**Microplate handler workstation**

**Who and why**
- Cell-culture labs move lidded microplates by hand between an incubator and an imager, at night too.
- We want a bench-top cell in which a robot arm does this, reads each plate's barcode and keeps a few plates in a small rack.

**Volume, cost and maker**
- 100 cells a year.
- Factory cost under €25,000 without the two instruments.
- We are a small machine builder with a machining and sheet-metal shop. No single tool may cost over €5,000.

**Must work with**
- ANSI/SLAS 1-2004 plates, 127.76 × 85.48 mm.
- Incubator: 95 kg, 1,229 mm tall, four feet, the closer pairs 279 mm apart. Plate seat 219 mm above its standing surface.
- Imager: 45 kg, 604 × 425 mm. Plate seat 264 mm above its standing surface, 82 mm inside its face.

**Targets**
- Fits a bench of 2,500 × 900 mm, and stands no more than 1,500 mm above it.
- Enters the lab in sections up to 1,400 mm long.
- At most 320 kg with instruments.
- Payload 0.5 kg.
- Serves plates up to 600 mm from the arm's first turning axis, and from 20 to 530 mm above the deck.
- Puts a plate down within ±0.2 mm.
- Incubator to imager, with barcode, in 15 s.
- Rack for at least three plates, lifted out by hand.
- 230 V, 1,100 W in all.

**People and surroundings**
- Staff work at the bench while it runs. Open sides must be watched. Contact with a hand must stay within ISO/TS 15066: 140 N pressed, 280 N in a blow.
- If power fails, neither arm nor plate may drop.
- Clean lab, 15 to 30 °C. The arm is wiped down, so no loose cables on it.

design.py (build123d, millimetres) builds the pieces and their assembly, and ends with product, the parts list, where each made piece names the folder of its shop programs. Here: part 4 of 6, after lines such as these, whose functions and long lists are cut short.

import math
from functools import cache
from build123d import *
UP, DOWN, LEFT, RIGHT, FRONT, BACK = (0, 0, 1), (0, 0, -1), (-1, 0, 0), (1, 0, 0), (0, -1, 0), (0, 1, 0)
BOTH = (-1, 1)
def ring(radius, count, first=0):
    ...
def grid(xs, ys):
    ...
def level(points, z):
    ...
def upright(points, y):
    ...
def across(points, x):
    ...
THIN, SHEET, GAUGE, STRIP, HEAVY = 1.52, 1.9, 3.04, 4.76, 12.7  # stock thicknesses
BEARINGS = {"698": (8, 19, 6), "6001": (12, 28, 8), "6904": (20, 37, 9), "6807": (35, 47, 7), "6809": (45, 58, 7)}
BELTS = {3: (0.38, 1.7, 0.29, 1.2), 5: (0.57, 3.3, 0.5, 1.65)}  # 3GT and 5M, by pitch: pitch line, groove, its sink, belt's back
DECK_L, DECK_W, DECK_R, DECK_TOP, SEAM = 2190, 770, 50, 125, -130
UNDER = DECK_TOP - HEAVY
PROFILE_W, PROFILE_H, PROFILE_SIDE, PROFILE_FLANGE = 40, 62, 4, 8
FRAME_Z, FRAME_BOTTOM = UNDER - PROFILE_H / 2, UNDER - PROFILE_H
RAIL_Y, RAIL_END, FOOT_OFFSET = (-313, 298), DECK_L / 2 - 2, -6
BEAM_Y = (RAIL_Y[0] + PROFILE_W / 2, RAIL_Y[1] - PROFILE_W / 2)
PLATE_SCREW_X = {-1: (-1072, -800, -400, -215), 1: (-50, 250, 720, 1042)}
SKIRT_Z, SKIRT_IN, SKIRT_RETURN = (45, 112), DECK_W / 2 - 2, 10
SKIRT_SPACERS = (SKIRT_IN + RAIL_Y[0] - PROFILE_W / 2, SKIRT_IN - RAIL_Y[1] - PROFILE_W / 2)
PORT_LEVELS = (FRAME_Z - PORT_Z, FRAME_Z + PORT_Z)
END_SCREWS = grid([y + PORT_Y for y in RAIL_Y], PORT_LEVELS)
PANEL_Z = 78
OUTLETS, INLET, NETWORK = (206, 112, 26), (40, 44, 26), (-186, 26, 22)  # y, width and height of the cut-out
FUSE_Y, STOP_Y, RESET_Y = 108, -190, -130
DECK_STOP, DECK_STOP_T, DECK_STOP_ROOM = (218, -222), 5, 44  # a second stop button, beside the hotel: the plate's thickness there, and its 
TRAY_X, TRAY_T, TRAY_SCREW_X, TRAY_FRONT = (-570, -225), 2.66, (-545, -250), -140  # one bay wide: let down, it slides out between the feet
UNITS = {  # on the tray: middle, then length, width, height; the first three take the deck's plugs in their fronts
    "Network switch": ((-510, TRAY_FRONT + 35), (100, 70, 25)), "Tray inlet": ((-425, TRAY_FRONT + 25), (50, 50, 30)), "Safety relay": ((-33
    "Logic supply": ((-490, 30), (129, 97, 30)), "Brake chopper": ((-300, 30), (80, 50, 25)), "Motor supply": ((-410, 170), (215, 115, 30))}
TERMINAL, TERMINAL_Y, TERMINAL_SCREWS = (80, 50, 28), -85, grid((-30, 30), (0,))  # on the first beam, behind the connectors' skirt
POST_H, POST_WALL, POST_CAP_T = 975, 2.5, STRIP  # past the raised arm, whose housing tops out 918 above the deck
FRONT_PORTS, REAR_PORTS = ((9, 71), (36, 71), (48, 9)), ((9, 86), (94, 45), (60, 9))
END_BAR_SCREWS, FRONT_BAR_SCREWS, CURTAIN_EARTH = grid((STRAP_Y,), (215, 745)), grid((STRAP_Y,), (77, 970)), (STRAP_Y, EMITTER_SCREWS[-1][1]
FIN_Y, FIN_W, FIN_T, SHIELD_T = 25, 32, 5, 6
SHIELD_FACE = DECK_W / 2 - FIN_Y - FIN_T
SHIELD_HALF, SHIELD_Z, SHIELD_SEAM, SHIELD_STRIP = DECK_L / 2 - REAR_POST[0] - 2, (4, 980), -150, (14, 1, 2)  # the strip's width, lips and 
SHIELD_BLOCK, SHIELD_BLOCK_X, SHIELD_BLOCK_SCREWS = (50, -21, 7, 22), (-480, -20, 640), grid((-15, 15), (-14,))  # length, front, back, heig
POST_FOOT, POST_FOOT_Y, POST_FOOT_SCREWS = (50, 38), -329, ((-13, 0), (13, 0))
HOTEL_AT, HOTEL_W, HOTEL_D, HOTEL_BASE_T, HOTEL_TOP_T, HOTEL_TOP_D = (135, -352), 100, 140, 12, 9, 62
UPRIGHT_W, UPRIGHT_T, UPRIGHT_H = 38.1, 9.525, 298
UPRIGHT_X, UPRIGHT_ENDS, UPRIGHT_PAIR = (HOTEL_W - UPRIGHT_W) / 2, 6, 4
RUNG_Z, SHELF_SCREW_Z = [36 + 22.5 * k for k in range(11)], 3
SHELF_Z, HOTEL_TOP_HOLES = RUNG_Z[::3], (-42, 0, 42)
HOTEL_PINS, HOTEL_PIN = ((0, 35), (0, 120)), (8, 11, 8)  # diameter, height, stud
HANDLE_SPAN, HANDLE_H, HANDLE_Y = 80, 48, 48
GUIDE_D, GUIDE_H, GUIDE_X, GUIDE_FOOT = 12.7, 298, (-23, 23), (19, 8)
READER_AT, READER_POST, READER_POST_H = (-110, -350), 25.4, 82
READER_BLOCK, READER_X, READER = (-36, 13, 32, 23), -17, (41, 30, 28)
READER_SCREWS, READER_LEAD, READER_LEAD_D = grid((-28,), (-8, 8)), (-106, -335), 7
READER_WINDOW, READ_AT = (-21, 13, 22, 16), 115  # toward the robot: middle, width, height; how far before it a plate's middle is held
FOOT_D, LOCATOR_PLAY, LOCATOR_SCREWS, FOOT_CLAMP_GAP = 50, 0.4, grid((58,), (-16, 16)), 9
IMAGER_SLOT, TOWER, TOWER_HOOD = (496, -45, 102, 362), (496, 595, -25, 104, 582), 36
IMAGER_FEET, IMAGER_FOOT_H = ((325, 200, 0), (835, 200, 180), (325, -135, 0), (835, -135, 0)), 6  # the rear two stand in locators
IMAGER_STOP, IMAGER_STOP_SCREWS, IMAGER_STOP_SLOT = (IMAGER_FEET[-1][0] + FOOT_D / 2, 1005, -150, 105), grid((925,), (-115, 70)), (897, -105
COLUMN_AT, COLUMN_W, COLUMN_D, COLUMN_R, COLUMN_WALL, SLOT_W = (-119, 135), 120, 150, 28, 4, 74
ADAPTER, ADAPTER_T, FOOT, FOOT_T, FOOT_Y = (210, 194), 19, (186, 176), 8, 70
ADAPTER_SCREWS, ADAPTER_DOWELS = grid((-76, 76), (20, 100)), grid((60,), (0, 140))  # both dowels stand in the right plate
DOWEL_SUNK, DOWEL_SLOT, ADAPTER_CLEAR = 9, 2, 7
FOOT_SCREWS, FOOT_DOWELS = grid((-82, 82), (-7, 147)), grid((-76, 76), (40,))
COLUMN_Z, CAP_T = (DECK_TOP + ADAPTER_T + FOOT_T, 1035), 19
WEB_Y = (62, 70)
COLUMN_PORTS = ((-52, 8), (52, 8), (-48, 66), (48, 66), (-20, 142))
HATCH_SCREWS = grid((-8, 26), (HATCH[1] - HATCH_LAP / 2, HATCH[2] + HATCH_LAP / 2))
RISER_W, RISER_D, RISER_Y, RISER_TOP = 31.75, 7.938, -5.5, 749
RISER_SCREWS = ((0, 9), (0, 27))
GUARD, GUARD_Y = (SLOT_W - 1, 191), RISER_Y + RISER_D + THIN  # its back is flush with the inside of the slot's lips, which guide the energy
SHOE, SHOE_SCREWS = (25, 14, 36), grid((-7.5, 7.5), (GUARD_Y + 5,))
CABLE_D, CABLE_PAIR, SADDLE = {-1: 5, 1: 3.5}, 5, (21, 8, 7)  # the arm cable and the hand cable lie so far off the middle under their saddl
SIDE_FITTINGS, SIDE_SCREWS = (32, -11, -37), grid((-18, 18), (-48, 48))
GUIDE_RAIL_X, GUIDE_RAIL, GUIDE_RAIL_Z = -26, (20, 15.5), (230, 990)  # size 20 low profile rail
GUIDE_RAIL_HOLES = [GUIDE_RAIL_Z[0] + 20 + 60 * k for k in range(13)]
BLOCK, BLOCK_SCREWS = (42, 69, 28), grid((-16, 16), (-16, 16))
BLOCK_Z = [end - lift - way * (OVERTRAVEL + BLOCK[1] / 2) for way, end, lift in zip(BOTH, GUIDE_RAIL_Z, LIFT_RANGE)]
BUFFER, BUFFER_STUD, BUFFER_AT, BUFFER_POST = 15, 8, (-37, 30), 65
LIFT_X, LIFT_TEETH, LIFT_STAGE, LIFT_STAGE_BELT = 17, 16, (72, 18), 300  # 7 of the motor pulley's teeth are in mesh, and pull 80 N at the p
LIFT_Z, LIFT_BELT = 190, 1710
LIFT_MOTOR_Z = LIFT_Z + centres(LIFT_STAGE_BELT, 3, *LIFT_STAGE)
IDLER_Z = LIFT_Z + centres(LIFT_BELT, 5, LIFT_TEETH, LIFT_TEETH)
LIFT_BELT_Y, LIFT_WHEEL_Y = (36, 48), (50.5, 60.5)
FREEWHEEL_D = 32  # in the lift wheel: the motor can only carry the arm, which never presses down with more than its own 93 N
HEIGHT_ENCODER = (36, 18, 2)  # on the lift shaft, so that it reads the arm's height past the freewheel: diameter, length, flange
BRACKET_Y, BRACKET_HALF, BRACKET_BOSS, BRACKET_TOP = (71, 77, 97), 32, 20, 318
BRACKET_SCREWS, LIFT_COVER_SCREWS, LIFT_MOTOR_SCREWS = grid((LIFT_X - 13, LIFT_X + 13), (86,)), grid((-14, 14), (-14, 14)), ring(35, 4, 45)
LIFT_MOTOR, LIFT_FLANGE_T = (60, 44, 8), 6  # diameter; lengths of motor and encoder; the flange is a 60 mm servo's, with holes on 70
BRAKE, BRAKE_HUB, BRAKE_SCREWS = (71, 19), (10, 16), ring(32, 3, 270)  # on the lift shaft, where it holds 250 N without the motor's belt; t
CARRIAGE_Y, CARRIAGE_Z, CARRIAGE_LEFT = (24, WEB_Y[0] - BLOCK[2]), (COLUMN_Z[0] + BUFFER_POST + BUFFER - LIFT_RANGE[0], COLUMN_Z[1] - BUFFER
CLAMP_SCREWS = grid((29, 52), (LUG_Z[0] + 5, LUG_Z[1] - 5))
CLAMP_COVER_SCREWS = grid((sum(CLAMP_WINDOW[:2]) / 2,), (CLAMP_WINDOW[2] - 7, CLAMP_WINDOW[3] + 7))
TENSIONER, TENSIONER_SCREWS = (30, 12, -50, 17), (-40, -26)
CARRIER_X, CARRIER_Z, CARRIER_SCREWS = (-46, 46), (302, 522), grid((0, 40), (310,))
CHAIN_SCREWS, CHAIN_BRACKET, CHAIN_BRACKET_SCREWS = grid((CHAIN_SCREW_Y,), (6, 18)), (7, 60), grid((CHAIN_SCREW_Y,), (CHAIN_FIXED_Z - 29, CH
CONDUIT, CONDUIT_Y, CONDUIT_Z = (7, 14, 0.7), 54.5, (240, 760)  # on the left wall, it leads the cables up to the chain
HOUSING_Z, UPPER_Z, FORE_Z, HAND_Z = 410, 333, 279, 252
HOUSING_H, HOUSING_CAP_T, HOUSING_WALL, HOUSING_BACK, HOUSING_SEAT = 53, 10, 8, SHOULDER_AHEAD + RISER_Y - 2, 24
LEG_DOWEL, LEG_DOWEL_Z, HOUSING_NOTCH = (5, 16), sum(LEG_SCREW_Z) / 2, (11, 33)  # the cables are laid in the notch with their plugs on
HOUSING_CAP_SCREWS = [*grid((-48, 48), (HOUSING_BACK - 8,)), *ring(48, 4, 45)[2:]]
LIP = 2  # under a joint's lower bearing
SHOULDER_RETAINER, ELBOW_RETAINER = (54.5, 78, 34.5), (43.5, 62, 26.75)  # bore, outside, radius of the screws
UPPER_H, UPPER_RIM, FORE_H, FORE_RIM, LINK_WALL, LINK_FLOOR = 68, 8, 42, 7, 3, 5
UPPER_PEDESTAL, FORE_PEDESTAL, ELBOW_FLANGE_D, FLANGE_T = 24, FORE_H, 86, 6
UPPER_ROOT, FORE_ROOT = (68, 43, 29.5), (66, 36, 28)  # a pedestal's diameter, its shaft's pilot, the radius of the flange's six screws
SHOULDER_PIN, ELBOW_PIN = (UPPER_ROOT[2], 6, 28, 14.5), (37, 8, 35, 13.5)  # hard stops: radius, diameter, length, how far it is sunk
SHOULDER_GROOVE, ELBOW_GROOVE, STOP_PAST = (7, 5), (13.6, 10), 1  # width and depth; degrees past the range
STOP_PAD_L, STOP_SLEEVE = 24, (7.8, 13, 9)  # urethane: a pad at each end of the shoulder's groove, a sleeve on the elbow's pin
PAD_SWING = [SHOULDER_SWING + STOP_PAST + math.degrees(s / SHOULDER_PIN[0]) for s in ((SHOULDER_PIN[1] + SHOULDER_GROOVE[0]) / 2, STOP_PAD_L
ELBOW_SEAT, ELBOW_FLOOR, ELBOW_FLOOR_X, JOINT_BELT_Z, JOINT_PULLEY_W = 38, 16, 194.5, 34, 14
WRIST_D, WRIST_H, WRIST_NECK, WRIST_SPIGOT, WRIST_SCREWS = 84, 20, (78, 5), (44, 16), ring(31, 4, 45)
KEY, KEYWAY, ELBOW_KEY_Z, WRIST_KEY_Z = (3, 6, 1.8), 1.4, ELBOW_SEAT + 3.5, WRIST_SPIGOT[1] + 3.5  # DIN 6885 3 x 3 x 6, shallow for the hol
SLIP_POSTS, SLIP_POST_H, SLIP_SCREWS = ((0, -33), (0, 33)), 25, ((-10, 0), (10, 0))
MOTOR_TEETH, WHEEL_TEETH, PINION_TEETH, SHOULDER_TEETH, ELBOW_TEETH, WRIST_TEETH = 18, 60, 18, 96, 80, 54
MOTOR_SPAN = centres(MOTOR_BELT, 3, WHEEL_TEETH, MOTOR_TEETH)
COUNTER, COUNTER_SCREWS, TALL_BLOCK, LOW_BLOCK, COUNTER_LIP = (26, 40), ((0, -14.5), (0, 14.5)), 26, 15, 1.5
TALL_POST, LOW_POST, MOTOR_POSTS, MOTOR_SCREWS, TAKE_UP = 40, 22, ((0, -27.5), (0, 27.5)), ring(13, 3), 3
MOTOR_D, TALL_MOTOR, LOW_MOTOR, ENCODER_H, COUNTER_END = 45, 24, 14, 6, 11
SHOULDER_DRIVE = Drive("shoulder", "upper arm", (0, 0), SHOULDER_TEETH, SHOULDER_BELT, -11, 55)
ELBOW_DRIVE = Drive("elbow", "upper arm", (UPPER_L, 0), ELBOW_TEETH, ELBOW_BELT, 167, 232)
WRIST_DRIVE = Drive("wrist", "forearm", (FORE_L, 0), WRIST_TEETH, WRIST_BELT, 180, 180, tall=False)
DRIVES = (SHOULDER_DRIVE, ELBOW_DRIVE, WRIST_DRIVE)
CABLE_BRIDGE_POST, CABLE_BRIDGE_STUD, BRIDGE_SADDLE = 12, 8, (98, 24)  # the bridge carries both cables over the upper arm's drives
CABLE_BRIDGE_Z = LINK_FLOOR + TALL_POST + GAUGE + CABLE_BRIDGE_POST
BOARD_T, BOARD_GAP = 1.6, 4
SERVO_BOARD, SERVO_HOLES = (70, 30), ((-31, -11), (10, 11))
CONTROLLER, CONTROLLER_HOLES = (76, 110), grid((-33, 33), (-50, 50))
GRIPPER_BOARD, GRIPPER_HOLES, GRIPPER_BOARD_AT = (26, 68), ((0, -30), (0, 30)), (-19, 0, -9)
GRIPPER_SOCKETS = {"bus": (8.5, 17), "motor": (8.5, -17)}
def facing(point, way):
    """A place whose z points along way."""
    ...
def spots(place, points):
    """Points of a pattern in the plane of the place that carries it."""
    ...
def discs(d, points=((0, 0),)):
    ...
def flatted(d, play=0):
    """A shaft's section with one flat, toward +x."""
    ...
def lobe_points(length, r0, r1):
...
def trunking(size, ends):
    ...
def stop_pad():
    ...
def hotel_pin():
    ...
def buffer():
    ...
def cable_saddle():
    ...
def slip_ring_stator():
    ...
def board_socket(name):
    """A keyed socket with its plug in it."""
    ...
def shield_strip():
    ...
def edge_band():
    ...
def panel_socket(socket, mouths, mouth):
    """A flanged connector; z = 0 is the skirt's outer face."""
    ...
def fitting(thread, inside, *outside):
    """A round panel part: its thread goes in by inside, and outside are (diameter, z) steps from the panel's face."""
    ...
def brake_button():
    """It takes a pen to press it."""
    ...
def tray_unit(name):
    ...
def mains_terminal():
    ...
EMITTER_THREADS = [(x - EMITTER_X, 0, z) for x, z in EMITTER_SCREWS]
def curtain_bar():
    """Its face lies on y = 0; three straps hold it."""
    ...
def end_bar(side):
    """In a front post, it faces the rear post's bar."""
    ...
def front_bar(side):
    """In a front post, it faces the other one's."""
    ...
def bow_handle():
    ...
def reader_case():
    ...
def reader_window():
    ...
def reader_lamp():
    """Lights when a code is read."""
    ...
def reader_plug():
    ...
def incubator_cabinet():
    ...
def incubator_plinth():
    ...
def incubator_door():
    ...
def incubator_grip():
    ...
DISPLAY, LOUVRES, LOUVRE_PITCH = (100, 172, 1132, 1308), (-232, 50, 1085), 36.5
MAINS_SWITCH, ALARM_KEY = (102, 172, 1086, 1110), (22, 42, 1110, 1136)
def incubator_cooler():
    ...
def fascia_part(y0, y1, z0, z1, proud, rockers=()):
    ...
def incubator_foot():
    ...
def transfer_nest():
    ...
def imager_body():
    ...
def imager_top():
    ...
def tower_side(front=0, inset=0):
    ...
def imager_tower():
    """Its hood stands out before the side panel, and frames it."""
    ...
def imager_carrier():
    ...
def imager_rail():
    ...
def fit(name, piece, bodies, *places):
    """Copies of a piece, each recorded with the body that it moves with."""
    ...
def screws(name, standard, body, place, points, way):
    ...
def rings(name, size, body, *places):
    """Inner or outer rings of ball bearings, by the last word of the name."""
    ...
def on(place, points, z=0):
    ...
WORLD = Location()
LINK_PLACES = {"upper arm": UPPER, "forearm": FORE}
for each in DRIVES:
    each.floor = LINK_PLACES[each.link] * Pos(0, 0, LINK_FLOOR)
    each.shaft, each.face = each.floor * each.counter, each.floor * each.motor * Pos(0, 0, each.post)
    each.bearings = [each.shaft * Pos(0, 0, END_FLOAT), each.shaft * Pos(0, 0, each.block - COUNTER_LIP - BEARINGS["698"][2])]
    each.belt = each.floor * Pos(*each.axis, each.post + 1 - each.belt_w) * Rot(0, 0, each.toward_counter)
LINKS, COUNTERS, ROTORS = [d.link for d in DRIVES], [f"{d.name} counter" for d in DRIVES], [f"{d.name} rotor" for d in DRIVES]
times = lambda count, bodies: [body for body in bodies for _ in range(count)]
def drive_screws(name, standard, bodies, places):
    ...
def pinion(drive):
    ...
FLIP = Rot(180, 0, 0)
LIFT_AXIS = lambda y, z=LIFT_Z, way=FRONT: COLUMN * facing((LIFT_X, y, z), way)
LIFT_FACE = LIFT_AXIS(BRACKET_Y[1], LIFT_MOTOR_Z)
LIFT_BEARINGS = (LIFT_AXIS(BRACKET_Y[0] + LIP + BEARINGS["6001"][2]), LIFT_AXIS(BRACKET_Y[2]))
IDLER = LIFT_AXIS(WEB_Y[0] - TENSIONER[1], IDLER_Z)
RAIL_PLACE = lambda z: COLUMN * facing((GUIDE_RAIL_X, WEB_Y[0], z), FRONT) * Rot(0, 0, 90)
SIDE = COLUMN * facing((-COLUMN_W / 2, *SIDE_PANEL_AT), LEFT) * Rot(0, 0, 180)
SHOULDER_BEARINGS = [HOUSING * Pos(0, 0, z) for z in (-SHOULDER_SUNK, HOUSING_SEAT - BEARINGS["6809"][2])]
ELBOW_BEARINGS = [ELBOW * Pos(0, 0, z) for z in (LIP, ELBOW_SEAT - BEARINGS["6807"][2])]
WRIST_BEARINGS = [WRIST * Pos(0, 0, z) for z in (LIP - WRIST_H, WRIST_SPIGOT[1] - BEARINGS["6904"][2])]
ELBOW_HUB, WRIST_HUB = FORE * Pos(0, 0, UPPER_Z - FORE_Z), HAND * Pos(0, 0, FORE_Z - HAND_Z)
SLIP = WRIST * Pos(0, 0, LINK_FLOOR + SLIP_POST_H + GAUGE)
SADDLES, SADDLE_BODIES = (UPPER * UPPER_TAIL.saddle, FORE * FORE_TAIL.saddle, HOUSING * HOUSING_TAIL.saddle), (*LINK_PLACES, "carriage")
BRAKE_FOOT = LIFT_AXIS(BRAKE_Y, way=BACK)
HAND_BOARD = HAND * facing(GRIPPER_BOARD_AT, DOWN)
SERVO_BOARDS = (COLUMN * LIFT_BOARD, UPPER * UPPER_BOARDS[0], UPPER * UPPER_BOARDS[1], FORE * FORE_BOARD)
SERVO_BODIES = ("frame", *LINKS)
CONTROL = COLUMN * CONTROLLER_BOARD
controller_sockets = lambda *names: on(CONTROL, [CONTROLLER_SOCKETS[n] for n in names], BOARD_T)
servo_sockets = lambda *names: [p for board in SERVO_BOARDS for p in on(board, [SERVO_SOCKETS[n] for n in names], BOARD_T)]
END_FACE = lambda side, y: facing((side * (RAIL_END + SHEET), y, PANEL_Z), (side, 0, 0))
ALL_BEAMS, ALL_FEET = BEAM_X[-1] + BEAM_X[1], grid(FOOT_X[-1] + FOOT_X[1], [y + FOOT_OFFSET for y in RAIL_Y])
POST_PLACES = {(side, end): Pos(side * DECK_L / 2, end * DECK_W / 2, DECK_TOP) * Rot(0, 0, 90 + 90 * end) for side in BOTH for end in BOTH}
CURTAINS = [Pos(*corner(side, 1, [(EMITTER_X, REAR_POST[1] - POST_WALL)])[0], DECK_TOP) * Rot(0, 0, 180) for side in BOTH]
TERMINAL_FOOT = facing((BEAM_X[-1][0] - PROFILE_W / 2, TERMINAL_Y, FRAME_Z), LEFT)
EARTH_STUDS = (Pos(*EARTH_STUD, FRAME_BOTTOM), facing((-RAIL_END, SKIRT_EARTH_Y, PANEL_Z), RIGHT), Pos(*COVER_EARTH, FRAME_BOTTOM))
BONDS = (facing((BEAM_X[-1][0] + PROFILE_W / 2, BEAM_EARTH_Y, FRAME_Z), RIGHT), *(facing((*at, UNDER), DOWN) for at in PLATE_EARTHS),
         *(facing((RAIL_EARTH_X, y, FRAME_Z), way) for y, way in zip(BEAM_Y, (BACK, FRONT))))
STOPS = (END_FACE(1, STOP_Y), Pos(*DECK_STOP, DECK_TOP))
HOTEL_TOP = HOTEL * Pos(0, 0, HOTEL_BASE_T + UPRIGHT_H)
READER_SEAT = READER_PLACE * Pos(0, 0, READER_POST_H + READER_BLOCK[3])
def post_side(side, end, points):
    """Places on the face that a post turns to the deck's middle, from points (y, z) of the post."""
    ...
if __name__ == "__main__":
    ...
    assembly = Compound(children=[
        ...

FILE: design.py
        *screws("Plate screw", "ISO4762 M5x70", "frame", WORLD, level(grid(PLATE_SCREW_X[-1] + PLATE_SCREW_X[1], RAIL_Y), FRAME_BOTTOM), DOWN),  # Plate screw
        *fit("Edge band", edge_band(), "frame", Pos(0, 0, UNDER)),  # Edge band-1
        *fit("Front spacer", hex_post(SKIRT_SPACERS[0], 6), "frame", *(facing(p, FRONT) for p in upright(grid(ALL_BEAMS, PORT_LEVELS), BEAM_Y[0] - PROFILE_W))),  # Front spacer
        *fit("Rear spacer", hex_post(SKIRT_SPACERS[1], 4), "frame", *(facing(p, BACK) for p in upright(grid(ALL_BEAMS, PORT_LEVELS), BEAM_Y[1] + PROFILE_W))),  # Rear spacer
        *fit("Left skirt", make_left_skirt(), "frame", facing((0, -SKIRT_IN, 0), FRONT), facing((0, SKIRT_IN + SHEET, 0), FRONT)),  # Left skirt
        *fit("Right skirt", make_right_skirt(), "frame", facing((0, -SKIRT_IN, 0), FRONT), facing((0, SKIRT_IN + SHEET, 0), FRONT)),  # Right skirt
        *screws("Skirt screw", "ISO7380 M4x8", "frame", WORLD, upright(grid(ALL_BEAMS, PORT_LEVELS), -SKIRT_IN - SHEET), FRONT),  # Skirt screw
        *screws("Skirt screw", "ISO7380 M4x8", "frame", WORLD, upright(grid(ALL_BEAMS, PORT_LEVELS), SKIRT_IN + SHEET), BACK),  # Skirt screw
        *fit("Connector skirt", make_connector_skirt(), "frame", Pos(-RAIL_END, 0)),  # Connector skirt-1
        *fit("Button skirt", make_button_skirt(), "frame", Pos(RAIL_END, 0)),  # Button skirt-1
        *screws("End screw", "ISO7380 M6x16", "frame", WORLD, across(END_SCREWS, -RAIL_END - SHEET), LEFT),  # End screw
        *screws("End screw", "ISO7380 M6x16", "frame", WORLD, across(END_SCREWS, RAIL_END + SHEET), RIGHT),  # End screw
        *fit("Mains outlets", panel_socket(OUTLETS, (-38, 0, 38), (25, 18)), "frame", END_FACE(-1, OUTLETS[0])),  # Mains outlets-1
        *fit("Mains inlet", panel_socket(INLET, (0,), (36, 18)), "frame", END_FACE(-1, INLET[0])),  # Mains inlet-1
        *fit("Network socket", panel_socket(NETWORK, (0,), (16, 14)), "frame", END_FACE(-1, NETWORK[0])),  # Network socket-1
        *screws("Socket screw", "ISO7380 M3x10", "frame", WORLD, across(grid(EAR_Y, (PANEL_Z,)), -RAIL_END - SHEET - 2.5), LEFT),  # Socket screw
        *fit("Socket nut", nut(3, 5.5, 4), "frame", *(facing((-RAIL_END, y, PANEL_Z), RIGHT) for y in EAR_Y)),  # Socket nut
        *fit("Circuit breaker", fitting(12, 30, (17, 4), (11, 12)), "frame", END_FACE(-1, FUSE_Y)),  # Circuit breaker-1
        *fit("Breaker nut", nut(12, 15, 3), "frame", END_FACE(-1, FUSE_Y) * Pos(0, 0, -SHEET - 3)),  # Breaker nut-1
        *fit("Stop button", fitting(22, 40, (29, 10), (16, 18), (40, 30)), "frame", *STOPS),  # Stop button
        *fit("Reset button", fitting(22, 40, (29, 8), (22, 12)), "frame", END_FACE(1, RESET_Y)),  # Reset button-1
        *fit("Button nut", nut(22, 27, 5), "frame", *(END_FACE(1, y) * Pos(0, 0, -SHEET - 5) for y in (STOP_Y, RESET_Y)), STOPS[1] * Pos(0, 0, -DECK_STOP_T - 5)),  # Button nut
        *fit("Tray", make_tray(), "frame", Pos(0, 0, FRAME_BOTTOM - TRAY_T)),  # Tray-1
        *screws("Tray screw", "ISO7380 M4x10", "frame", WORLD, level(TRAY_SCREWS, FRAME_BOTTOM - TRAY_T), DOWN),  # Tray screw
        *fit("Mains cover", make_mains_cover(), "frame", Pos(0, 0, FRAME_BOTTOM - TRAY_T)),  # Mains cover-1
        *screws("Mains cover screw", "ISO7380 M4x10", "frame", WORLD, level(MAINS_COVER_SCREWS, FRAME_BOTTOM - TRAY_T), DOWN),  # Mains cover screw
        *fit("Mains terminal", mains_terminal(), "frame", TERMINAL_FOOT),  # Mains terminal-1
        *screws("Terminal screw", "ISO4762 M4x35", "frame", TERMINAL_FOOT, level(TERMINAL_SCREWS, TERMINAL[2]), UP),  # Terminal screw
        *fit("Tray inlet", tray_unit("Tray inlet"), "frame", Pos(*UNITS["Tray inlet"][0], FRAME_BOTTOM)),  # Tray inlet-1
        *fit("Motor supply", tray_unit("Motor supply"), "frame", Pos(*UNITS["Motor supply"][0], FRAME_BOTTOM)),  # Motor supply-1
        *fit("Logic supply", tray_unit("Logic supply"), "frame", Pos(*UNITS["Logic supply"][0], FRAME_BOTTOM)),  # Logic supply-1
        *fit("Network switch", tray_unit("Network switch"), "frame", Pos(*UNITS["Network switch"][0], FRAME_BOTTOM)),  # Network switch-1
        *fit("Safety relay", tray_unit("Safety relay"), "frame", Pos(*UNITS["Safety relay"][0], FRAME_BOTTOM)),  # Safety relay-1
        *fit("Brake chopper", tray_unit("Brake chopper"), "frame", Pos(*UNITS["Brake chopper"][0], FRAME_BOTTOM)),  # Brake chopper-1
        *screws("Unit screw", "ISO7380 M4x8", "frame", WORLD, level(UNIT_SCREWS, FRAME_BOTTOM - TRAY_T), DOWN),  # Unit screw
        *drive_screws("Earth stud", "ISO7380 M4x12", ["frame"], [at * Pos(0, 0, -sheet) * FLIP for at, sheet in zip(EARTH_STUDS, (TRAY_T, SHEET, TRAY_T))]),  # Earth stud
        *fit("Earth nut", nut(4, 7, 3.2), "frame", *(at * Pos(0, 0, 1) for at in EARTH_STUDS)),  # Earth nut
        *fit("Earth lock washer", washer(4.3, 8, 1), "frame", *EARTH_STUDS, *BONDS),  # Earth lock washer
        *drive_screws("Earth screw", "ISO7380 M4x8", ["frame"], [at * Pos(0, 0, 1) for at in BONDS]),  # Earth screw

        *fit("Front left post", make_front_left_post(), "frame", POST_PLACES[-1, -1]),  # Front left post-1
        *fit("Front right post", make_front_right_post(), "frame", POST_PLACES[1, -1]),  # Front right post-1
        *fit("Rear left post", make_rear_left_post(), "frame", POST_PLACES[-1, 1]),  # Rear left post-1
        *fit("Rear right post", make_rear_right_post(), "frame", POST_PLACES[1, 1]),  # Rear right post-1
        *screws("Post screw", "ISO10642 M5x30", "frame", WORLD, level([p for s in BOTH for p in corner(s, -1, FRONT_PORTS) + corner(s, 1, REAR_PORTS)], UNDER), DOWN),  # Post screw
        *fit("Front cap", make_front_cap(), "frame", POST_PLACES[-1, -1] * Pos(0, 0, POST_H)),  # Front cap-1
        *fit("Front right cap", make_front_right_cap(), "frame", POST_PLACES[1, -1] * Pos(0, 0, POST_H)),  # Front right cap-1
        *fit("Rear left cap", make_rear_left_cap(), "frame", POST_PLACES[-1, 1] * Pos(0, 0, POST_H)),  # Rear left cap-1
        *fit("Rear cap", make_rear_cap(), "frame", POST_PLACES[1, 1] * Pos(0, 0, POST_H)),  # Rear cap-1
        *screws("Post cap screw", "ISO10642 M5x16", "frame", Pos(0, 0, DECK_TOP + POST_CAP_T), level([p for end, ports in zip(BOTH, (FRONT_PORTS, REAR_PORTS)) for s in BOTH for p in corner(s, end, ports[::2])], POST_H), UP),  # Post cap screw
        *fit("Curtain emitter", curtain_bar(), "frame", CURTAINS[0]),  # Curtain emitter-1
        *fit("Curtain receiver", curtain_bar(), "frame", CURTAINS[1]),  # Curtain receiver-1
        *fit("End receiver", end_bar(-1), "frame", POST_PLACES[-1, -1]),  # End receiver-1
        *fit("End emitter", end_bar(1), "frame", POST_PLACES[1, -1]),  # End emitter-1
        *fit("Front emitter", front_bar(-1), "frame", POST_PLACES[-1, -1]),  # Front emitter-1
        *fit("Front receiver", front_bar(1), "frame", POST_PLACES[1, -1]),  # Front receiver-1
        *drive_screws("Curtain screw", "ISO7380 M3x6", ["frame"], [at * facing((x, POST_WALL, z), BACK) for at in CURTAINS for x, _, z in EMITTER_THREADS]),  # Curtain screw
        *drive_screws("Curtain screw", "ISO7380 M3x6", ["frame"], [at for s in BOTH for at in post_side(s, -1, END_BAR_SCREWS + FRONT_BAR_SCREWS)]),  # Curtain screw
        *drive_screws("Curtain screw", "ISO7380 M3x6", ["frame"], [at for s in BOTH for at in post_side(s, 1, [CURTAIN_EARTH])]),  # Curtain screw
        *fit("Post foot", make_post_foot(), "frame", *POST_FEET.values()),  # Post foot
        *screws("Post foot screw", "ISO10642 M5x25", "frame", WORLD, level([p for at in POST_FEET.values() for p in spots(at, POST_FOOT_SCREWS)], DECK_TOP + HEAVY), UP),  # Post foot screw
        *fit("Shield block", make_shield_block(), "frame", *SHIELD_BLOCKS),  # Shield block
        *screws("Shield block screw", "ISO10642 M5x20", "frame", WORLD, level([p for at in SHIELD_BLOCKS for p in spots(at, SHIELD_BLOCK_SCREWS)], UNDER), DOWN),  # Shield block screw
        *fit("Shield", make_shield(), "frame", facing((0, SHIELD_FACE, DECK_TOP), FRONT)),  # Shield-1
        *fit("Short shield", make_short_shield(), "frame", facing((0, SHIELD_FACE, DECK_TOP), FRONT)),  # Short shield-1
        *fit("Shield strip", shield_strip(), "frame", Pos(SHIELD_SEAM, SHIELD_FACE, DECK_TOP + SHIELD_Z[0])),  # Shield strip-1
        *screws("Shield screw", "ISO7380 M4x12", "frame", Pos(0, 0, DECK_TOP), upright(SHIELD_SCREWS, SHIELD_FACE - SHIELD_T - 1), FRONT),  # Shield screw
        *fit("Shield washer", washer(4.3, 12, 1), "frame", *(facing((x, SHIELD_FACE - SHIELD_T, DECK_TOP + z), FRONT) for x, z in SHIELD_SCREWS)),  # Shield washer

        *fit("Hotel base", make_hotel_base(), "frame", HOTEL),  # Hotel base-1
        *fit("Hotel upright", make_hotel_upright(), "frame", *on(HOTEL, grid((-UPRIGHT_X, UPRIGHT_X), (UPRIGHT_T / 2,)), HOTEL_BASE_T)),  # Hotel upright
        *fit("Hotel shelf", make_hotel_shelf(), "frame", *(HOTEL * Pos(0, UPRIGHT_T, z) for z in SHELF_Z)),  # Hotel shelf
        *fit("Hotel top", make_hotel_top(), "frame", HOTEL_TOP),  # Hotel top-1
        *screws("Upright screw", "ISO10642 M4x20", "frame", HOTEL, level(UPRIGHT_SCREWS, 0), DOWN),  # Upright screw
        *screws("Upright screw", "ISO10642 M4x20", "frame", HOTEL_TOP, level(UPRIGHT_SCREWS, HOTEL_TOP_T), UP),  # Upright screw
        *screws("Shelf screw", "ISO10642 M3x16", "frame", HOTEL, upright(grid(SHELF_SCREW_X, [z + SHELF_SCREW_Z for z in SHELF_Z]), 0), FRONT),  # Shelf screw
        *fit("Hotel handle", bow_handle(), "frame", HOTEL_TOP * Pos(0, HANDLE_Y, HOTEL_TOP_T)),  # Hotel handle-1
        *screws("Handle screw", "ISO7380 M4x16", "frame", HOTEL_TOP, level(HANDLE_SCREWS, 0), DOWN),  # Handle screw
        *fit("Hotel pin", hotel_pin(), "frame", *on(HOTEL, HOTEL_PINS)),  # Hotel pin
        *fit("Guide foot", washer(5.3, *GUIDE_FOOT), "frame", *on(HOTEL, GUIDES)),  # Guide foot
        *fit("Hotel guide", make_hotel_guide(), "frame", *on(HOTEL, GUIDES, GUIDE_FOOT[1])),  # Hotel guide
        *fit("Reader post", make_reader_post(), "frame", READER_PLACE),  # Reader post-1
        *screws("Station screw", "ISO10642 M5x30", "frame", WORLD, level([*spots(HOTEL, GUIDES), READER_AT], UNDER), DOWN),  # Station screw
        *fit("Reader bracket", make_reader_bracket(), "frame", READER_PLACE * Pos(0, 0, READER_POST_H)),  # Reader bracket-1
        *screws("Reader bracket screw", "ISO4762 M5x20", "frame", READER_PLACE, [(0, 0, READER_POST_H + 10)], UP),  # Reader bracket screw-1
        *fit("Barcode reader", reader_case(), "frame", READER_SEAT),  # Barcode reader-1
        *fit("Reader window", reader_window(), "frame", READER_SEAT * facing((READER_WINDOW[0], READER[1] / 2, READER_WINDOW[1]), BACK)),  # Reader window-1
        *fit("Reader lamp", reader_lamp(), "frame", READER_SEAT * Pos(0, 0, READER[2] - 2)),  # Reader lamp-1
        *fit("Reader plug", reader_plug(), "frame", READER_SEAT * facing((READER_X + READER[0] / 2, 0, 11), RIGHT)),  # Reader plug-1
        *screws("Reader screw", "ISO4762 M3x30", "frame", READER_PLACE, level(READER_SCREWS, READER_POST_H), DOWN),  # Reader screw
        *fit("Foot locator", make_foot_locator(), "frame", *LOCATORS),  # Foot locator
        *fit("Imager stop", make_imager_stop(), "frame", Pos(0, 0, DECK_TOP)),  # Imager stop-1
        *screws("Locator screw", "ISO7380 M5x16", "frame", WORLD, level([*(p for at in IMAGER_STANDS[:2] for p in spots(at, LOCATOR_SCREWS)), *IMAGER_STOP_SCREWS], DECK_TOP + STRIP), UP),  # Locator screw
        *fit("Foot clamp spacer", washer(5.3, 10, FOOT_CLAMP_GAP), "frame", *(p for at in INCUBATOR_STANDS for p in on(at, LOCATOR_SCREWS, STRIP))),  # Foot clamp spacer
        *fit("Foot clamp", make_foot_clamp(), "frame", *(at * Pos(0, 0, STRIP + FOOT_CLAMP_GAP) for at in INCUBATOR_STANDS)),  # Foot clamp
        *drive_screws("Foot clamp screw", "ISO7380 M5x30", ["frame"], [p for at in INCUBATOR_STANDS for p in on(at, LOCATOR_SCREWS, 2 * STRIP + FOOT_CLAMP_GAP)]),  # Foot clamp screw
        *fit("Incubator cabinet", incubator_cabinet(), "frame"),  # Incubator cabinet-1
        *fit("Incubator plinth", incubator_plinth(), "frame"),  # Incubator plinth-1
        *fit("Incubator door", incubator_door(), "frame"),  # Incubator door-1
        *fit("Incubator grip", incubator_grip(), "frame"),  # Incubator grip-1
        *fit("Incubator cooler", incubator_cooler(), "frame"),  # Incubator cooler-1
        *fit("Incubator display", fascia_part(*DISPLAY, 1.5), "frame"),  # Incubator display-1
        *fit("Incubator switch", fascia_part(*MAINS_SWITCH, 3, (MAINS_SWITCH[0] + 18, MAINS_SWITCH[1] - 18)), "frame"),  # Incubator switch-1
        *fit("Incubator alarm key", fascia_part(*ALARM_KEY, 4), "frame"),  # Incubator alarm key-1
        *fit("Incubator foot", incubator_foot(), "frame", *INCUBATOR_STANDS),  # Incubator foot
        *fit("Incubator nest", transfer_nest(), "frame"),  # Incubator nest-1
        *fit("Imager body", imager_body(), "frame"),  # Imager body-1
        *fit("Imager top", imager_top(), "frame"),  # Imager top-1
        *fit("Imager tower", imager_tower(), "frame"),  # Imager tower-1
        *fit("Imager tower side", flat_piece(tower_side(TOWER_HOOD, 4), 2), "frame", facing((TOWER[0] + 1, 0, 0), RIGHT)),  # Imager tower side-1
        *fit("Imager carrier", imager_carrier(), "frame"),  # Imager carrier-1
        *fit("Imager rail", imager_rail(), "frame"),  # Imager rail-1
        *fit("Imager foot", can(FOOT_D, IMAGER_FOOT_H), "frame", *(at * Pos(0, 0, IMAGER_FOOT_H) for at in IMAGER_STANDS)),  # Imager foot

        *fit("Adapter plate", make_adapter_plate(), "frame", COLUMN * Pos(0, 0, DECK_TOP)),  # Adapter plate-1
        *screws("Adapter screw", "ISO4762 M6x20", "frame", COLUMN, level(ADAPTER_SCREWS, DECK_TOP + ADAPTER_T - 9), UP),  # Adapter screw
        *fit("Deck dowel", dowel(6, 20), "frame", *on(COLUMN, ADAPTER_DOWELS, DECK_TOP - DOWEL_SUNK)),  # Deck dowel
        *fit("Foot dowel", dowel(6, 20), "frame", *on(COLUMN, FOOT_DOWELS, DECK_TOP + ADAPTER_T - 13)),  # Foot dowel
        *fit("Column foot", make_column_foot(), "frame", COLUMN * Pos(0, 0, DECK_TOP + ADAPTER_T)),  # Column foot-1
        *screws("Foot screw", "ISO7380 M6x20", "frame", COLUMN, level(FOOT_SCREWS, COLUMN_Z[0]), UP),  # Foot screw
        *fit("Column", make_column(), "frame", COLUMN),  # Column-1
        *screws("Column screw", "ISO10642 M5x25", "frame", COLUMN, level(COLUMN_PORTS, COLUMN_Z[0] - FOOT_T), DOWN),  # Column screw
        *fit("Hatch cover", make_hatch_cover(), "frame", COLUMN),  # Hatch cover-1
        *screws("Hatch screw", "ISO7380 M4x6", "frame", COLUMN, upright(HATCH_SCREWS, COLUMN_D + SHEET), BACK),  # Hatch screw
        *fit("Clamp cover", make_clamp_cover(), "frame", COLUMN * facing((COLUMN_W / 2, 0, 0), RIGHT)),  # Clamp cover-1
        *screws("Clamp cover screw", "ISO7380 M3x6", "frame", COLUMN, across(CLAMP_COVER_SCREWS, COLUMN_W / 2 + SHEET), RIGHT),  # Clamp cover screw
        *fit("Column cap", make_column_cap(), "frame", COLUMN * Pos(0, 0, COLUMN_Z[1])),  # Column cap-1
        *screws("Cap screw", "ISO10642 M5x30", "frame", COLUMN, level(COLUMN_PORTS, COLUMN_Z[1] + CAP_T), UP),  # Cap screw
        *fit("Riser shoe", make_riser_shoe(), "frame", COLUMN * Pos(0, 0, COLUMN_Z[0])),  # Riser shoe-1
        *screws("Shoe screw", "ISO10642 M5x20", "frame", COLUMN, level(SHOE_SCREWS, COLUMN_Z[0] - FOOT_T), DOWN),  # Shoe screw
        *fit("Slot guard", make_slot_guard(), "frame", COLUMN * facing((0, GUARD_Y, COLUMN_Z[0]), FRONT)),  # Slot guard-1
        *fit("Riser", make_riser(), "frame", COLUMN * Pos(0, RISER_Y, COLUMN_Z[0])),  # Riser-1
        *screws("Riser screw", "ISO10642 M5x20", "frame", COLUMN * Pos(0, 0, COLUMN_Z[0]), upright(RISER_SCREWS, RISER_Y), FRONT),  # Riser screw
        *fit("Conduit", trunking(CONDUIT, CONDUIT_Z), "frame", COLUMN * Pos(COLUMN_WALL - COLUMN_W / 2, CONDUIT_Y, CONDUIT_Z[0])),  # Conduit-1
        *fit("Chain bracket", make_chain_bracket(), "frame", COLUMN),  # Chain bracket-1
        *screws("Chain bracket screw", "ISO10642 M3x12", "frame", COLUMN, across(CHAIN_BRACKET_SCREWS, -COLUMN_W / 2), LEFT),  # Chain bracket screw
        *fit("Energy chain", energy_chain(), "frame", COLUMN),  # Energy chain-1
        *drive_screws("Chain screw", "ISO10642 M3x8", ("frame", "carriage"), [COLUMN * facing(p, RIGHT) for end in CHAIN_HOLES for p in end]),  # Chain screw
        *fit("Cable saddle", cable_saddle(), SADDLE_BODIES, *SADDLES),  # Cable saddle
        *fit("Cable saddle", cable_saddle(), "upper arm", *(UPPER * at for at in BRIDGE_SADDLES)),  # Cable saddle
        *drive_screws("Saddle screw", "ISO7380 M3x12", SADDLE_BODIES, [at * Pos(0, 0, SADDLE[2]) for at in SADDLES]),  # Saddle screw
        *drive_screws("Short saddle screw", "ISO7380 M3x10", ["upper arm"], [UPPER * at * Pos(0, 0, SADDLE[2]) for at in BRIDGE_SADDLES]),  # Short saddle screw
        *fit("Side panel", make_side_panel(), "frame", SIDE),  # Side panel-1
        *screws("Side panel screw", "ISO7380 M3x8", "frame", SIDE, level(SIDE_SCREWS, STRIP), UP),  # Side panel screw
        *fit("Power knob", fitting(12, 20, (34, 14), (22, 28)), "frame", SIDE * Pos(0, SIDE_FITTINGS[0], STRIP)),  # Power knob-1
        *fit("Brake button", brake_button(), "frame", SIDE * Pos(0, SIDE_FITTINGS[1], STRIP)),  # Brake button-1
        *fit("Service plug", fitting(12, 20, (17, 22), (12, 40), (7, 50)), "frame", SIDE * Pos(0, SIDE_FITTINGS[2], STRIP)),  # Service plug-1
        *fit("Guide rail", profile_rail(*GUIDE_RAIL, GUIDE_RAIL_Z, GUIDE_RAIL_HOLES, 5, 8.5), "frame", RAIL_PLACE(0)),  # Guide rail-1

        *screws("Rail screw", "ISO4762 M5x14", "frame", RAIL_PLACE(0), level(grid(GUIDE_RAIL_HOLES, (0,)), GUIDE_RAIL[1] - 8.5), UP),  # Rail screw
        *fit("Buffer post", hex_post(BUFFER_POST), "frame", COLUMN * Pos(*BUFFER_AT, COLUMN_Z[0])),  # Buffer post-1
        *screws("Buffer post screw", "ISO10642 M4x16", "frame", COLUMN, level([BUFFER_AT], COLUMN_Z[0] - FOOT_T), DOWN),  # Buffer post screw-1
        *fit("Buffer", buffer(), "frame", COLUMN * Pos(*BUFFER_AT, COLUMN_Z[0] + BUFFER_POST), COLUMN * facing((*BUFFER_AT, COLUMN_Z[1]), DOWN)),  # Buffer
        *fit("Lift bracket", make_lift_bracket(), "frame", COLUMN),  # Lift bracket-1
        *screws("Bracket screw", "ISO10642 M5x20", "frame", COLUMN, level(BRACKET_SCREWS, COLUMN_Z[0] - FOOT_T), DOWN),  # Bracket screw
        *rings("Lift bearing outer", "6001", "frame", *LIFT_BEARINGS),  # Lift bearing outer
        *rings("Lift bearing inner", "6001", "lift shaft", *LIFT_BEARINGS),  # Lift bearing inner
        *fit("Lift spacer", make_lift_spacer(), "frame", LIFT_AXIS(BRACKET_Y[2] - BEARINGS["6001"][2])),  # Lift spacer-1
        *fit("Lift cover", make_lift_cover(), "frame", LIFT_AXIS(BRACKET_Y[2], way=BACK)),  # Lift cover-1
        *screws("Lift cover screw", "ISO10642 M3x10", "frame", LIFT_AXIS(BRACKET_Y[2], way=BACK), level(LIFT_COVER_SCREWS, GAUGE), UP),  # Lift cover screw
        *fit("Lift shaft", make_lift_shaft(), "lift shaft", LIFT_AXIS(LIFT_SHAFT_Y)),  # Lift shaft-1
        *fit("Lift wheel", timing_pulley(LIFT_STAGE[0], 3, discs(FREEWHEEL_D), 10), "lift shaft", LIFT_AXIS(LIFT_WHEEL_Y[1])),  # Lift wheel-1
        *fit("Lift freewheel", freewheel(), "lift shaft", LIFT_AXIS(LIFT_WHEEL_Y[1])),  # Lift freewheel-1
        *fit("Lift pulley", timing_pulley(LIFT_TEETH, 5, flatted(12, 0.03), IDLER_W - 2.6, flange=1.3), "lift shaft", LIFT_AXIS(LIFT_BELT_Y[1] + 1.5)),  # Lift pulley-1
        *fit("Lift washer", washer(5.3, 15, 1.2), "lift shaft", LIFT_AXIS(LIFT_BELT_Y[0] - 1.5)),  # Lift washer-1
        *fit("Encoder magnet", washer(5.3, 15, 1.2), "lift shaft", LIFT_AXIS(LIFT_SHAFT_Y + 0.5, way=BACK)),  # Encoder magnet-1
        *drive_screws("Lift shaft screw", "ISO7380 M5x12", ["lift shaft"], [LIFT_AXIS(LIFT_SHAFT_Y + 1.7, way=BACK), LIFT_AXIS(LIFT_BELT_Y[0] - 2.7)]),  # Lift shaft screw
        *fit("Lift motor", motor_case(*LIFT_MOTOR[:2], 16, 6, LIFT_MOTOR_SCREWS, 4, LIFT_FLANGE_T), "frame", LIFT_FACE),  # Lift motor-1
        *fit("Lift rotor", motor_rotor(*LIFT_MOTOR[:2], 6, BRACKET_Y[1] - LIFT_WHEEL_Y[0] + 1, 4), "lift rotor", LIFT_FACE),  # Lift rotor-1
        *fit("Lift encoder", can(36, LIFT_MOTOR[2]), "frame", LIFT_FACE * Pos(0, 0, -LIFT_MOTOR[1])),  # Lift encoder-1
        *fit("Lift brake", lift_brake(), "frame", BRAKE_FOOT),  # Lift brake-1
        *fit("Brake hub", brake_hub(), "lift shaft", BRAKE_FOOT),  # Brake hub-1
        *fit("Height encoder", height_encoder(), "frame", BRAKE_FOOT * Pos(0, 0, BRAKE[1])),  # Height encoder-1
        *screws("Brake screw", "ISO4762 M3x25", "frame", BRAKE_FOOT, level(BRAKE_SCREWS, BRAKE[1] + HEIGHT_ENCODER[2]), UP),  # Brake screw
        *fit("Lift motor washer", washer(4.3, 9, 0.8), "frame", *on(LIFT_FACE, LIFT_MOTOR_SCREWS, -LIFT_FLANGE_T - 0.8)),  # Lift motor washer
        *screws("Lift motor screw", "ISO4762 M4x12", "frame", LIFT_FACE, level(LIFT_MOTOR_SCREWS, -LIFT_FLANGE_T - 0.8), DOWN),  # Lift motor screw
        *fit("Lift motor pulley", timing_pulley(LIFT_STAGE[1], 3, flatted(6, 0.03), 10, flange=1), "lift rotor", LIFT_AXIS(LIFT_WHEEL_Y[1] + 1, LIFT_MOTOR_Z)),  # Lift motor pulley-1
        *fit("Lift motor belt", belt(*LIFT_STAGE, 3, LIFT_MOTOR_Z - LIFT_Z, 9), "frame", LIFT_AXIS(LIFT_WHEEL_Y[1] - 0.5) * Rot(0, 0, 90)),  # Lift motor belt-1
        *fit("Lift belt", belt(LIFT_TEETH, LIFT_TEETH, 5, IDLER_Z - LIFT_Z, IDLER_W - 3), "frame", LIFT_AXIS(LIFT_BELT_Y[1]) * Rot(0, 0, 90)),  # Lift belt-1
        *fit("Tensioner", make_tensioner(), "frame", LIFT_AXIS(WEB_Y[0], IDLER_Z)),  # Tensioner-1
        *screws("Tensioner screw", "ISO4762 M4x20", "frame", IDLER, level(grid((0,), TENSIONER_SCREWS), 0), UP),  # Tensioner screw
        *screws("Jack screw", "ISO4762 M4x30", "frame", COLUMN, level([JACK_AT], COLUMN_Z[1] + CAP_T - 10), UP),  # Jack screw-1
        *fit("Idler sleeve", idler_sleeve(), "frame", IDLER),  # Idler sleeve-1
        *fit("Idler", idler_pulley(), "idler", IDLER * Pos(0, 0, 0.5)),  # Idler-1
        *screws("Idler screw", "ISO10642 M5x25", "frame", IDLER, [(0, 0, IDLER_W + 0.5)], UP),  # Idler screw-1
        *fit("Board carrier", make_board_carrier(), "frame", COLUMN * facing((0, CARRIER_Y, 0), FRONT)),  # Board carrier-1
        *screws("Carrier screw", "ISO7380 M4x10", "frame", COLUMN, upright(CARRIER_SCREWS, CARRIER_Y), BACK),  # Carrier screw

        *fit("Controller board", make_controller_board(), "frame", CONTROL),  # Controller board-1
        *fit("Servo board", make_servo_board(), SERVO_BODIES, *SERVO_BOARDS),  # Servo board
        *fit("Gripper board", make_gripper_board(), "hand", HAND_BOARD),  # Gripper board-1
        *fit("Board spacer", washer(3.2, 6, BOARD_GAP), times(2, SERVO_BODIES), *(p for at in SERVO_BOARDS for p in on(at, SERVO_HOLES, -BOARD_GAP))),  # Board spacer
        *fit("Board spacer", washer(3.2, 6, BOARD_GAP), "frame", *on(CONTROL, CONTROLLER_HOLES, -BOARD_GAP)),  # Board spacer
        *drive_screws("Board screw", "ISO4762 M3x10", SERVO_BODIES, [p for at in SERVO_BOARDS for p in on(at, SERVO_HOLES, BOARD_T)]),  # Board screw
        *drive_screws("Board screw", "ISO4762 M3x10", ["frame"], on(CONTROL, CONTROLLER_HOLES, BOARD_T)),  # Board screw
        *screws("Gripper board screw", "ISO7380 M3x6", "hand", HAND_BOARD, level(GRIPPER_HOLES, BOARD_T), UP),  # Gripper board screw
        *fit("Bus socket", board_socket("Bus socket"), times(2, SERVO_BODIES), *servo_sockets("bus in", "bus out")),  # Bus socket
        *fit("Bus socket", board_socket("Bus socket"), "frame", *controller_sockets("arm", "hand", "lift")),  # Bus socket
        *fit("Phase socket", board_socket("Phase socket"), (*SERVO_BODIES, "frame"), *servo_sockets("motor"), *controller_sockets("phases")),  # Phase socket
        *fit("Signal socket", board_socket("Signal socket"), (*SERVO_BODIES, "frame"), *servo_sockets("encoder"), *controller_sockets("height")),  # Signal socket
        *fit("Supply socket", board_socket("Supply socket"), "frame", *controller_sockets("supply")),  # Supply socket-1
        *fit("Brake socket", board_socket("Brake socket"), "frame", *controller_sockets("brake")),  # Brake socket-1
        *fit("Panel socket", board_socket("Panel socket"), "frame", *controller_sockets("panel")),  # Panel socket-1
        *fit("Ethernet socket", board_socket("Ethernet socket"), "frame", *controller_sockets("network")),  # Ethernet socket-1
        *fit("Hand socket", board_socket("Hand socket"), "hand", HAND_BOARD * Pos(*GRIPPER_SOCKETS["bus"], BOARD_T)),  # Hand socket-1
        *fit("Side socket", board_socket("Side socket"), "hand", HAND_BOARD * Pos(*GRIPPER_SOCKETS["motor"], BOARD_T)),  # Side socket-1

        *fit("Rail block", rail_block(BLOCK[1], BLOCK[0], BLOCK[2], GUIDE_RAIL, BLOCK_SCREWS, 5, 7), "carriage", *map(RAIL_PLACE, BLOCK_Z)),  # Rail block
        *fit("Carriage", make_carriage(), "carriage", COLUMN),  # Carriage-1
        *screws("Block screw", "ISO4762 M5x10", "carriage", COLUMN, upright(CARRIAGE_SCREWS, CARRIAGE_Y[0] + 5.5), FRONT),  # Block screw
        *fit("Leg dowel", dowel(*LEG_DOWEL), "carriage", *(COLUMN * facing(p, FRONT) for p in upright(LEG_DOWELS, CARRIAGE_Y[1]))),  # Leg dowel
        *fit("Belt clamp", make_belt_clamp(), "carriage", COLUMN * facing((BELT_X + BELTS[5][3], 0, 0), RIGHT)),  # Belt clamp-1
        *screws("Clamp screw", "ISO7380 M3x10", "carriage", COLUMN, across(CLAMP_SCREWS, BELT_X + BELTS[5][3] + GAUGE), RIGHT),  # Clamp screw
        *fit("Shoulder housing", make_shoulder_housing(), "carriage", HOUSING),  # Shoulder housing-1
        *screws("Leg screw", "ISO4762 M5x16", "carriage", COLUMN, upright(LEG_SCREWS, CARRIAGE_Y[1] - 5.5), BACK),  # Leg screw
        *fit("Housing cap", make_housing_cap(), "carriage", HOUSING * Pos(0, 0, HOUSING_H)),  # Housing cap-1
        *screws("Housing cap screw", "ISO10642 M3x16", "carriage", HOUSING, level(HOUSING_CAP_SCREWS, HOUSING_H + HOUSING_CAP_T), UP),  # Housing cap screw
        *rings("Shoulder bearing outer", "6809", "carriage", *SHOULDER_BEARINGS),  # Shoulder bearing outer
        *rings("Shoulder bearing inner", "6809", "upper arm", *SHOULDER_BEARINGS),  # Shoulder bearing inner
        *fit("Shoulder spacer", make_shoulder_spacer(), "carriage", SHOULDER_BEARINGS[0] * Pos(0, 0, BEARINGS["6809"][2])),  # Shoulder spacer-1
        *fit("Shoulder inner spacer", make_shoulder_inner_spacer(), "upper arm", SHOULDER_BEARINGS[0] * Pos(0, 0, BEARINGS["6809"][2])),  # Shoulder inner spacer-1
        *fit("Shoulder retainer", make_shoulder_retainer(), "carriage", HOUSING * Pos(0, 0, HOUSING_SEAT)),  # Shoulder retainer-1
        *fit("Shoulder pulley", make_shoulder_pulley(), "carriage", HOUSING * Pos(0, 0, UPPER_Z - HOUSING_Z)),  # Shoulder pulley-1
        *fit("Stop pad", stop_pad(), "carriage", *(HOUSING * Pos(0, 0, UPPER_Z - HOUSING_Z + JOINT_BELT_Z - 1) * Rot(0, 0, 90 + way * sum(PAD_SWING) / 2) for way in BOTH)),  # Stop pad
        *screws("Shoulder pulley screw", "ISO4762 M4x40", "carriage", HOUSING, level(ring(SHOULDER_RETAINER[2], 4, 45), HOUSING_SEAT + GAUGE), UP),  # Shoulder pulley screw

        *fit("Upper arm", make_upper_arm(), "upper arm", UPPER),  # Upper arm-1
        *fit("Upper rim", make_upper_rim(), "upper arm", UPPER * Pos(0, 0, UPPER_H)),  # Upper rim-1
        *fit("Upper panel", make_upper_panel(), "upper arm", UPPER * Pos(0, 0, UPPER_H + UPPER_RIM - GAUGE)),  # Upper panel-1
        *screws("Panel screw", "ISO10642 M3x16", "upper arm", UPPER, level(lobe_points(*UPPER_LINK), UPPER_H + UPPER_RIM), UP),  # Panel screw
        *fit("Shoulder shaft", make_shoulder_shaft(), "upper arm", UPPER * Pos(0, 0, UPPER_PEDESTAL)),  # Shoulder shaft-1
        *screws("Flange screw", "ISO7380 M4x16", "upper arm", UPPER, level(flange_screws(UPPER_ROOT), UPPER_PEDESTAL + FLANGE_T), UP),  # Flange screw
        *fit("Stop pin", dowel(*SHOULDER_PIN[1:3]), "upper arm", UPPER * Pos(-SHOULDER_PIN[0], 0, UPPER_PEDESTAL - SHOULDER_PIN[3])),  # Stop pin-1
        *fit("Shoulder collar", make_shoulder_collar(), "upper arm", HOUSING * Pos(0, 0, HOUSING_SEAT)),  # Shoulder collar-1
        *fit("Shoulder locknut", locknut(SHOULDER_SHAFT), "upper arm", HOUSING * Pos(0, 0, SHOULDER_NUT_Z)),  # Shoulder locknut-1
        *rings("Elbow bearing outer", "6807", "upper arm", *ELBOW_BEARINGS),  # Elbow bearing outer
        *rings("Elbow bearing inner", "6807", "forearm", *ELBOW_BEARINGS),  # Elbow bearing inner
        *fit("Elbow spacer", make_elbow_spacer(), "upper arm", ELBOW * Pos(0, 0, LIP + BEARINGS["6807"][2])),  # Elbow spacer-1
        *fit("Elbow inner spacer", make_elbow_inner_spacer(), "forearm", ELBOW * Pos(0, 0, LIP + BEARINGS["6807"][2])),  # Elbow inner spacer-1
        *fit("Elbow retainer", make_elbow_retainer(), "upper arm", ELBOW * Pos(0, 0, ELBOW_SEAT)),  # Elbow retainer-1
        *screws("Retainer screw", "ISO7380 M3x10", "upper arm", ELBOW, level(ring(ELBOW_RETAINER[2], 4, 45), ELBOW_SEAT + GAUGE), UP),  # Retainer screw

        *fit("Tall block", make_tall_block(), "upper arm", *(d.shaft for d in DRIVES[:2])),  # Tall block
        *fit("Low block", make_low_block(), "forearm", WRIST_DRIVE.shaft),  # Low block-1
        *drive_screws("Counter screw", "ISO7380 M4x10", LINKS, [p * FLIP for d in DRIVES for p in on(d.shaft, COUNTER_SCREWS, 2.5 - LINK_FLOOR)]),  # Counter screw
        *rings("Counter bearing outer", "698", times(2, LINKS), *(p for d in DRIVES for p in d.bearings)),  # Counter bearing outer
        *rings("Counter bearing inner", "698", times(2, COUNTERS), *(p for d in DRIVES for p in d.bearings)),  # Counter bearing inner
        *fit("Tall countershaft", make_tall_countershaft(), COUNTERS[:2], *(d.shaft for d in DRIVES[:2])),  # Tall countershaft
        *fit("Low countershaft", make_low_countershaft(), COUNTERS[2], WRIST_DRIVE.shaft),  # Low countershaft-1
        *fit("Wide pinion", pinion(SHOULDER_DRIVE), COUNTERS[:2], *(d.shaft * Pos(0, 0, d.block - COUNTER_LIP) for d in DRIVES[:2])),  # Wide pinion
        *fit("Narrow pinion", pinion(WRIST_DRIVE), COUNTERS[2], WRIST_DRIVE.shaft * Pos(0, 0, LOW_BLOCK - COUNTER_LIP)),  # Narrow pinion-1
        *fit("Counter wheel", timing_pulley(WHEEL_TEETH, 3, flatted(8, 0.03), 7, (16, 2)), COUNTERS, *(d.shaft * Pos(0, 0, d.post + 2.5) for d in DRIVES)),  # Counter wheel
        *fit("Counter washer", washer(4.3, 12, 1), COUNTERS, *(d.shaft * Pos(0, 0, d.post + 11.5) for d in DRIVES)),  # Counter washer
        *drive_screws("Wheel screw", "ISO7380 M4x10", COUNTERS, [d.shaft * Pos(0, 0, d.post + 12.5) for d in DRIVES]),  # Wheel screw
        *fit("Tall post", hex_post(TALL_POST), "upper arm", *(p for d in DRIVES[:2] for p in on(d.face, MOTOR_POSTS, -d.post))),  # Tall post
        *fit("Low post", hex_post(LOW_POST), "forearm", *on(WRIST_DRIVE.face, MOTOR_POSTS, -LOW_POST)),  # Low post
        *drive_screws("Floor screw", "ISO10642 M4x12", LINKS, [p * FLIP for d in DRIVES for p in on(d.face, MOTOR_POSTS, -d.post - LINK_FLOOR)]),  # Floor screw
        *fit("Motor plate", make_motor_plate(), LINKS, *(d.face for d in DRIVES)),  # Motor plate
        *drive_screws("Motor plate screw", "ISO7380 M4x10", LINK_PLACES, [p for d, count in zip(DRIVES, (1, 1, 2)) for p in on(d.face, MOTOR_POSTS[:count], GAUGE)]),  # Motor plate screw
        *fit("Cable bridge post", hex_post(CABLE_BRIDGE_POST, CABLE_BRIDGE_STUD), "upper arm", *on(UPPER, CABLE_BRIDGE_SCREWS, CABLE_BRIDGE_Z - CABLE_BRIDGE_POST)),  # Cable bridge post
        *fit("Cable bridge", make_cable_bridge(), "upper arm", UPPER * Pos(0, 0, CABLE_BRIDGE_Z)),  # Cable bridge-1
        *screws("Cable bridge screw", "ISO7380 M4x10", "upper arm", UPPER, level(CABLE_BRIDGE_SCREWS, CABLE_BRIDGE_Z + GAUGE), UP),  # Cable bridge screw
        *drive_screws("Motor screw", "ISO10642 M3x8", LINKS, [p for d in DRIVES for p in on(d.face, MOTOR_SCREWS, GAUGE)]),  # Motor screw
        *fit("Shoulder motor", motor_case(MOTOR_D, TALL_MOTOR, 14, 5, MOTOR_SCREWS, 3), LINKS[0], SHOULDER_DRIVE.face),  # Shoulder motor-1
        *fit("Shoulder rotor", motor_rotor(MOTOR_D, TALL_MOTOR, 5, 12.5, 3), ROTORS[0], SHOULDER_DRIVE.face),  # Shoulder rotor-1
        *fit("Shoulder encoder", can(36, ENCODER_H), LINKS[0], SHOULDER_DRIVE.face * Pos(0, 0, -TALL_MOTOR)),  # Shoulder encoder-1
        *fit("Elbow motor", motor_case(MOTOR_D, TALL_MOTOR, 14, 5, MOTOR_SCREWS, 3), LINKS[1], ELBOW_DRIVE.face),  # Elbow motor-1
        *fit("Elbow rotor", motor_rotor(MOTOR_D, TALL_MOTOR, 5, 12.5, 3), ROTORS[1], ELBOW_DRIVE.face),  # Elbow rotor-1
        *fit("Elbow encoder", can(36, ENCODER_H), LINKS[1], ELBOW_DRIVE.face * Pos(0, 0, -TALL_MOTOR)),  # Elbow encoder-1
        *fit("Wrist motor", motor_case(MOTOR_D, LOW_MOTOR, 14, 5, MOTOR_SCREWS, 3), LINKS[2], WRIST_DRIVE.face),  # Wrist motor-1
        *fit("Wrist rotor", motor_rotor(MOTOR_D, LOW_MOTOR, 5, 12.5, 3), ROTORS[2], WRIST_DRIVE.face),  # Wrist rotor-1
        *fit("Wrist encoder", can(36, ENCODER_H), LINKS[2], WRIST_DRIVE.face * Pos(0, 0, -LOW_MOTOR)),  # Wrist encoder-1
        *fit("Motor pulley", timing_pulley(MOTOR_TEETH, 3, flatted(5, 0.03), 7, flange=1), ROTORS, *(d.face * Pos(0, 0, 3.5) for d in DRIVES)),  # Motor pulley
        *fit("Motor belt", belt(WHEEL_TEETH, MOTOR_TEETH, 3, MOTOR_SPAN, 6), LINKS, *(d.floor * d.wheel * Pos(0, 0, d.post + 5) for d in DRIVES)),  # Motor belt
        *fit("Shoulder belt", belt(SHOULDER_TEETH, PINION_TEETH, 3, SHOULDER_DRIVE.span, SHOULDER_DRIVE.belt_w), LINKS[0], SHOULDER_DRIVE.belt),  # Shoulder belt-1
        *fit("Elbow belt", belt(ELBOW_TEETH, PINION_TEETH, 3, ELBOW_DRIVE.span, ELBOW_DRIVE.belt_w), LINKS[1], ELBOW_DRIVE.belt),  # Elbow belt-1
        *fit("Wrist belt", belt(WRIST_TEETH, PINION_TEETH, 3, WRIST_DRIVE.span, WRIST_DRIVE.belt_w), LINKS[2], WRIST_DRIVE.belt),  # Wrist belt-1

        *fit("Forearm", make_forearm(), "forearm", FORE),  # Forearm-1
        *fit("Fore rim", make_fore_rim(), "forearm", FORE * Pos(0, 0, FORE_H)),  # Fore rim-1
        *fit("Fore panel", make_fore_panel(), "forearm", FORE * Pos(0, 0, FORE_H + FORE_RIM - GAUGE)),  # Fore panel-1
        *screws("Panel screw", "ISO10642 M3x16", "forearm", FORE, level(lobe_points(*FORE_LINK), FORE_H + FORE_RIM), UP),  # Panel screw
        *fit("Elbow shaft", make_elbow_shaft(), "forearm", FORE * Pos(0, 0, FORE_PEDESTAL)),  # Elbow shaft-1
        *screws("Flange screw", "ISO7380 M4x16", "forearm", FORE, level(flange_screws(FORE_ROOT), FORE_PEDESTAL + FLANGE_T), UP),  # Flange screw
        *fit("Elbow stop pin", dowel(*ELBOW_PIN[1:3]), "forearm", FORE * Pos(-ELBOW_PIN[0], 0, FORE_PEDESTAL - ELBOW_PIN[3])),  # Elbow stop pin-1
        *fit("Stop sleeve", washer(*STOP_SLEEVE), "forearm", ELBOW_HUB * Pos(-ELBOW_PIN[0], 0, (ELBOW_GROOVE[1] - STOP_SLEEVE[2]) / 2)),  # Stop sleeve-1
        *fit("Elbow pulley", make_elbow_pulley(), "forearm", ELBOW_HUB),  # Elbow pulley-1
        *fit("Shaft key", parallel_key(), "forearm", ELBOW_HUB * facing((ELBOW_SHAFT.d / 2 - KEY[2], 0, ELBOW_KEY_Z), RIGHT)),  # Shaft key-1
        *fit("Elbow locknut", locknut(ELBOW_SHAFT), "forearm", ELBOW_HUB * Pos(0, 0, ELBOW_NUT_Z)),  # Elbow locknut-1
        *fit("Wrist housing", make_wrist_housing(), "forearm", WRIST),  # Wrist housing-1
        *screws("Wrist housing screw", "ISO4762 M3x12", "forearm", WRIST, level(WRIST_SCREWS, LINK_FLOOR), UP),  # Wrist housing screw
        *rings("Wrist bearing outer", "6904", "forearm", *WRIST_BEARINGS),  # Wrist bearing outer
        *rings("Wrist bearing inner", "6904", "hand", *WRIST_BEARINGS),  # Wrist bearing inner
        *fit("Wrist spacer", make_wrist_spacer(), "forearm", WRIST * Pos(0, 0, LIP - WRIST_H + BEARINGS["6904"][2])),  # Wrist spacer-1
        *fit("Wrist inner spacer", make_wrist_inner_spacer(), "hand", WRIST * Pos(0, 0, LIP - WRIST_H + BEARINGS["6904"][2])),  # Wrist inner spacer-1
        *fit("Bridge post", hex_post(SLIP_POST_H), "forearm", *on(WRIST, SLIP_POSTS, LINK_FLOOR)),  # Bridge post
        *screws("Floor screw", "ISO10642 M4x12", "forearm", WRIST, level(SLIP_POSTS, 0), DOWN),  # Floor screw
        *fit("Slip ring bridge", make_slip_ring_bridge(), "forearm", SLIP * Pos(0, 0, -GAUGE)),  # Slip ring bridge-1
        *screws("Bridge screw", "ISO7380 M4x8", "forearm", SLIP, level(SLIP_POSTS, 0), UP),  # Bridge screw
        *fit("Slip ring", slip_ring_stator(), "forearm", SLIP),  # Slip ring-1
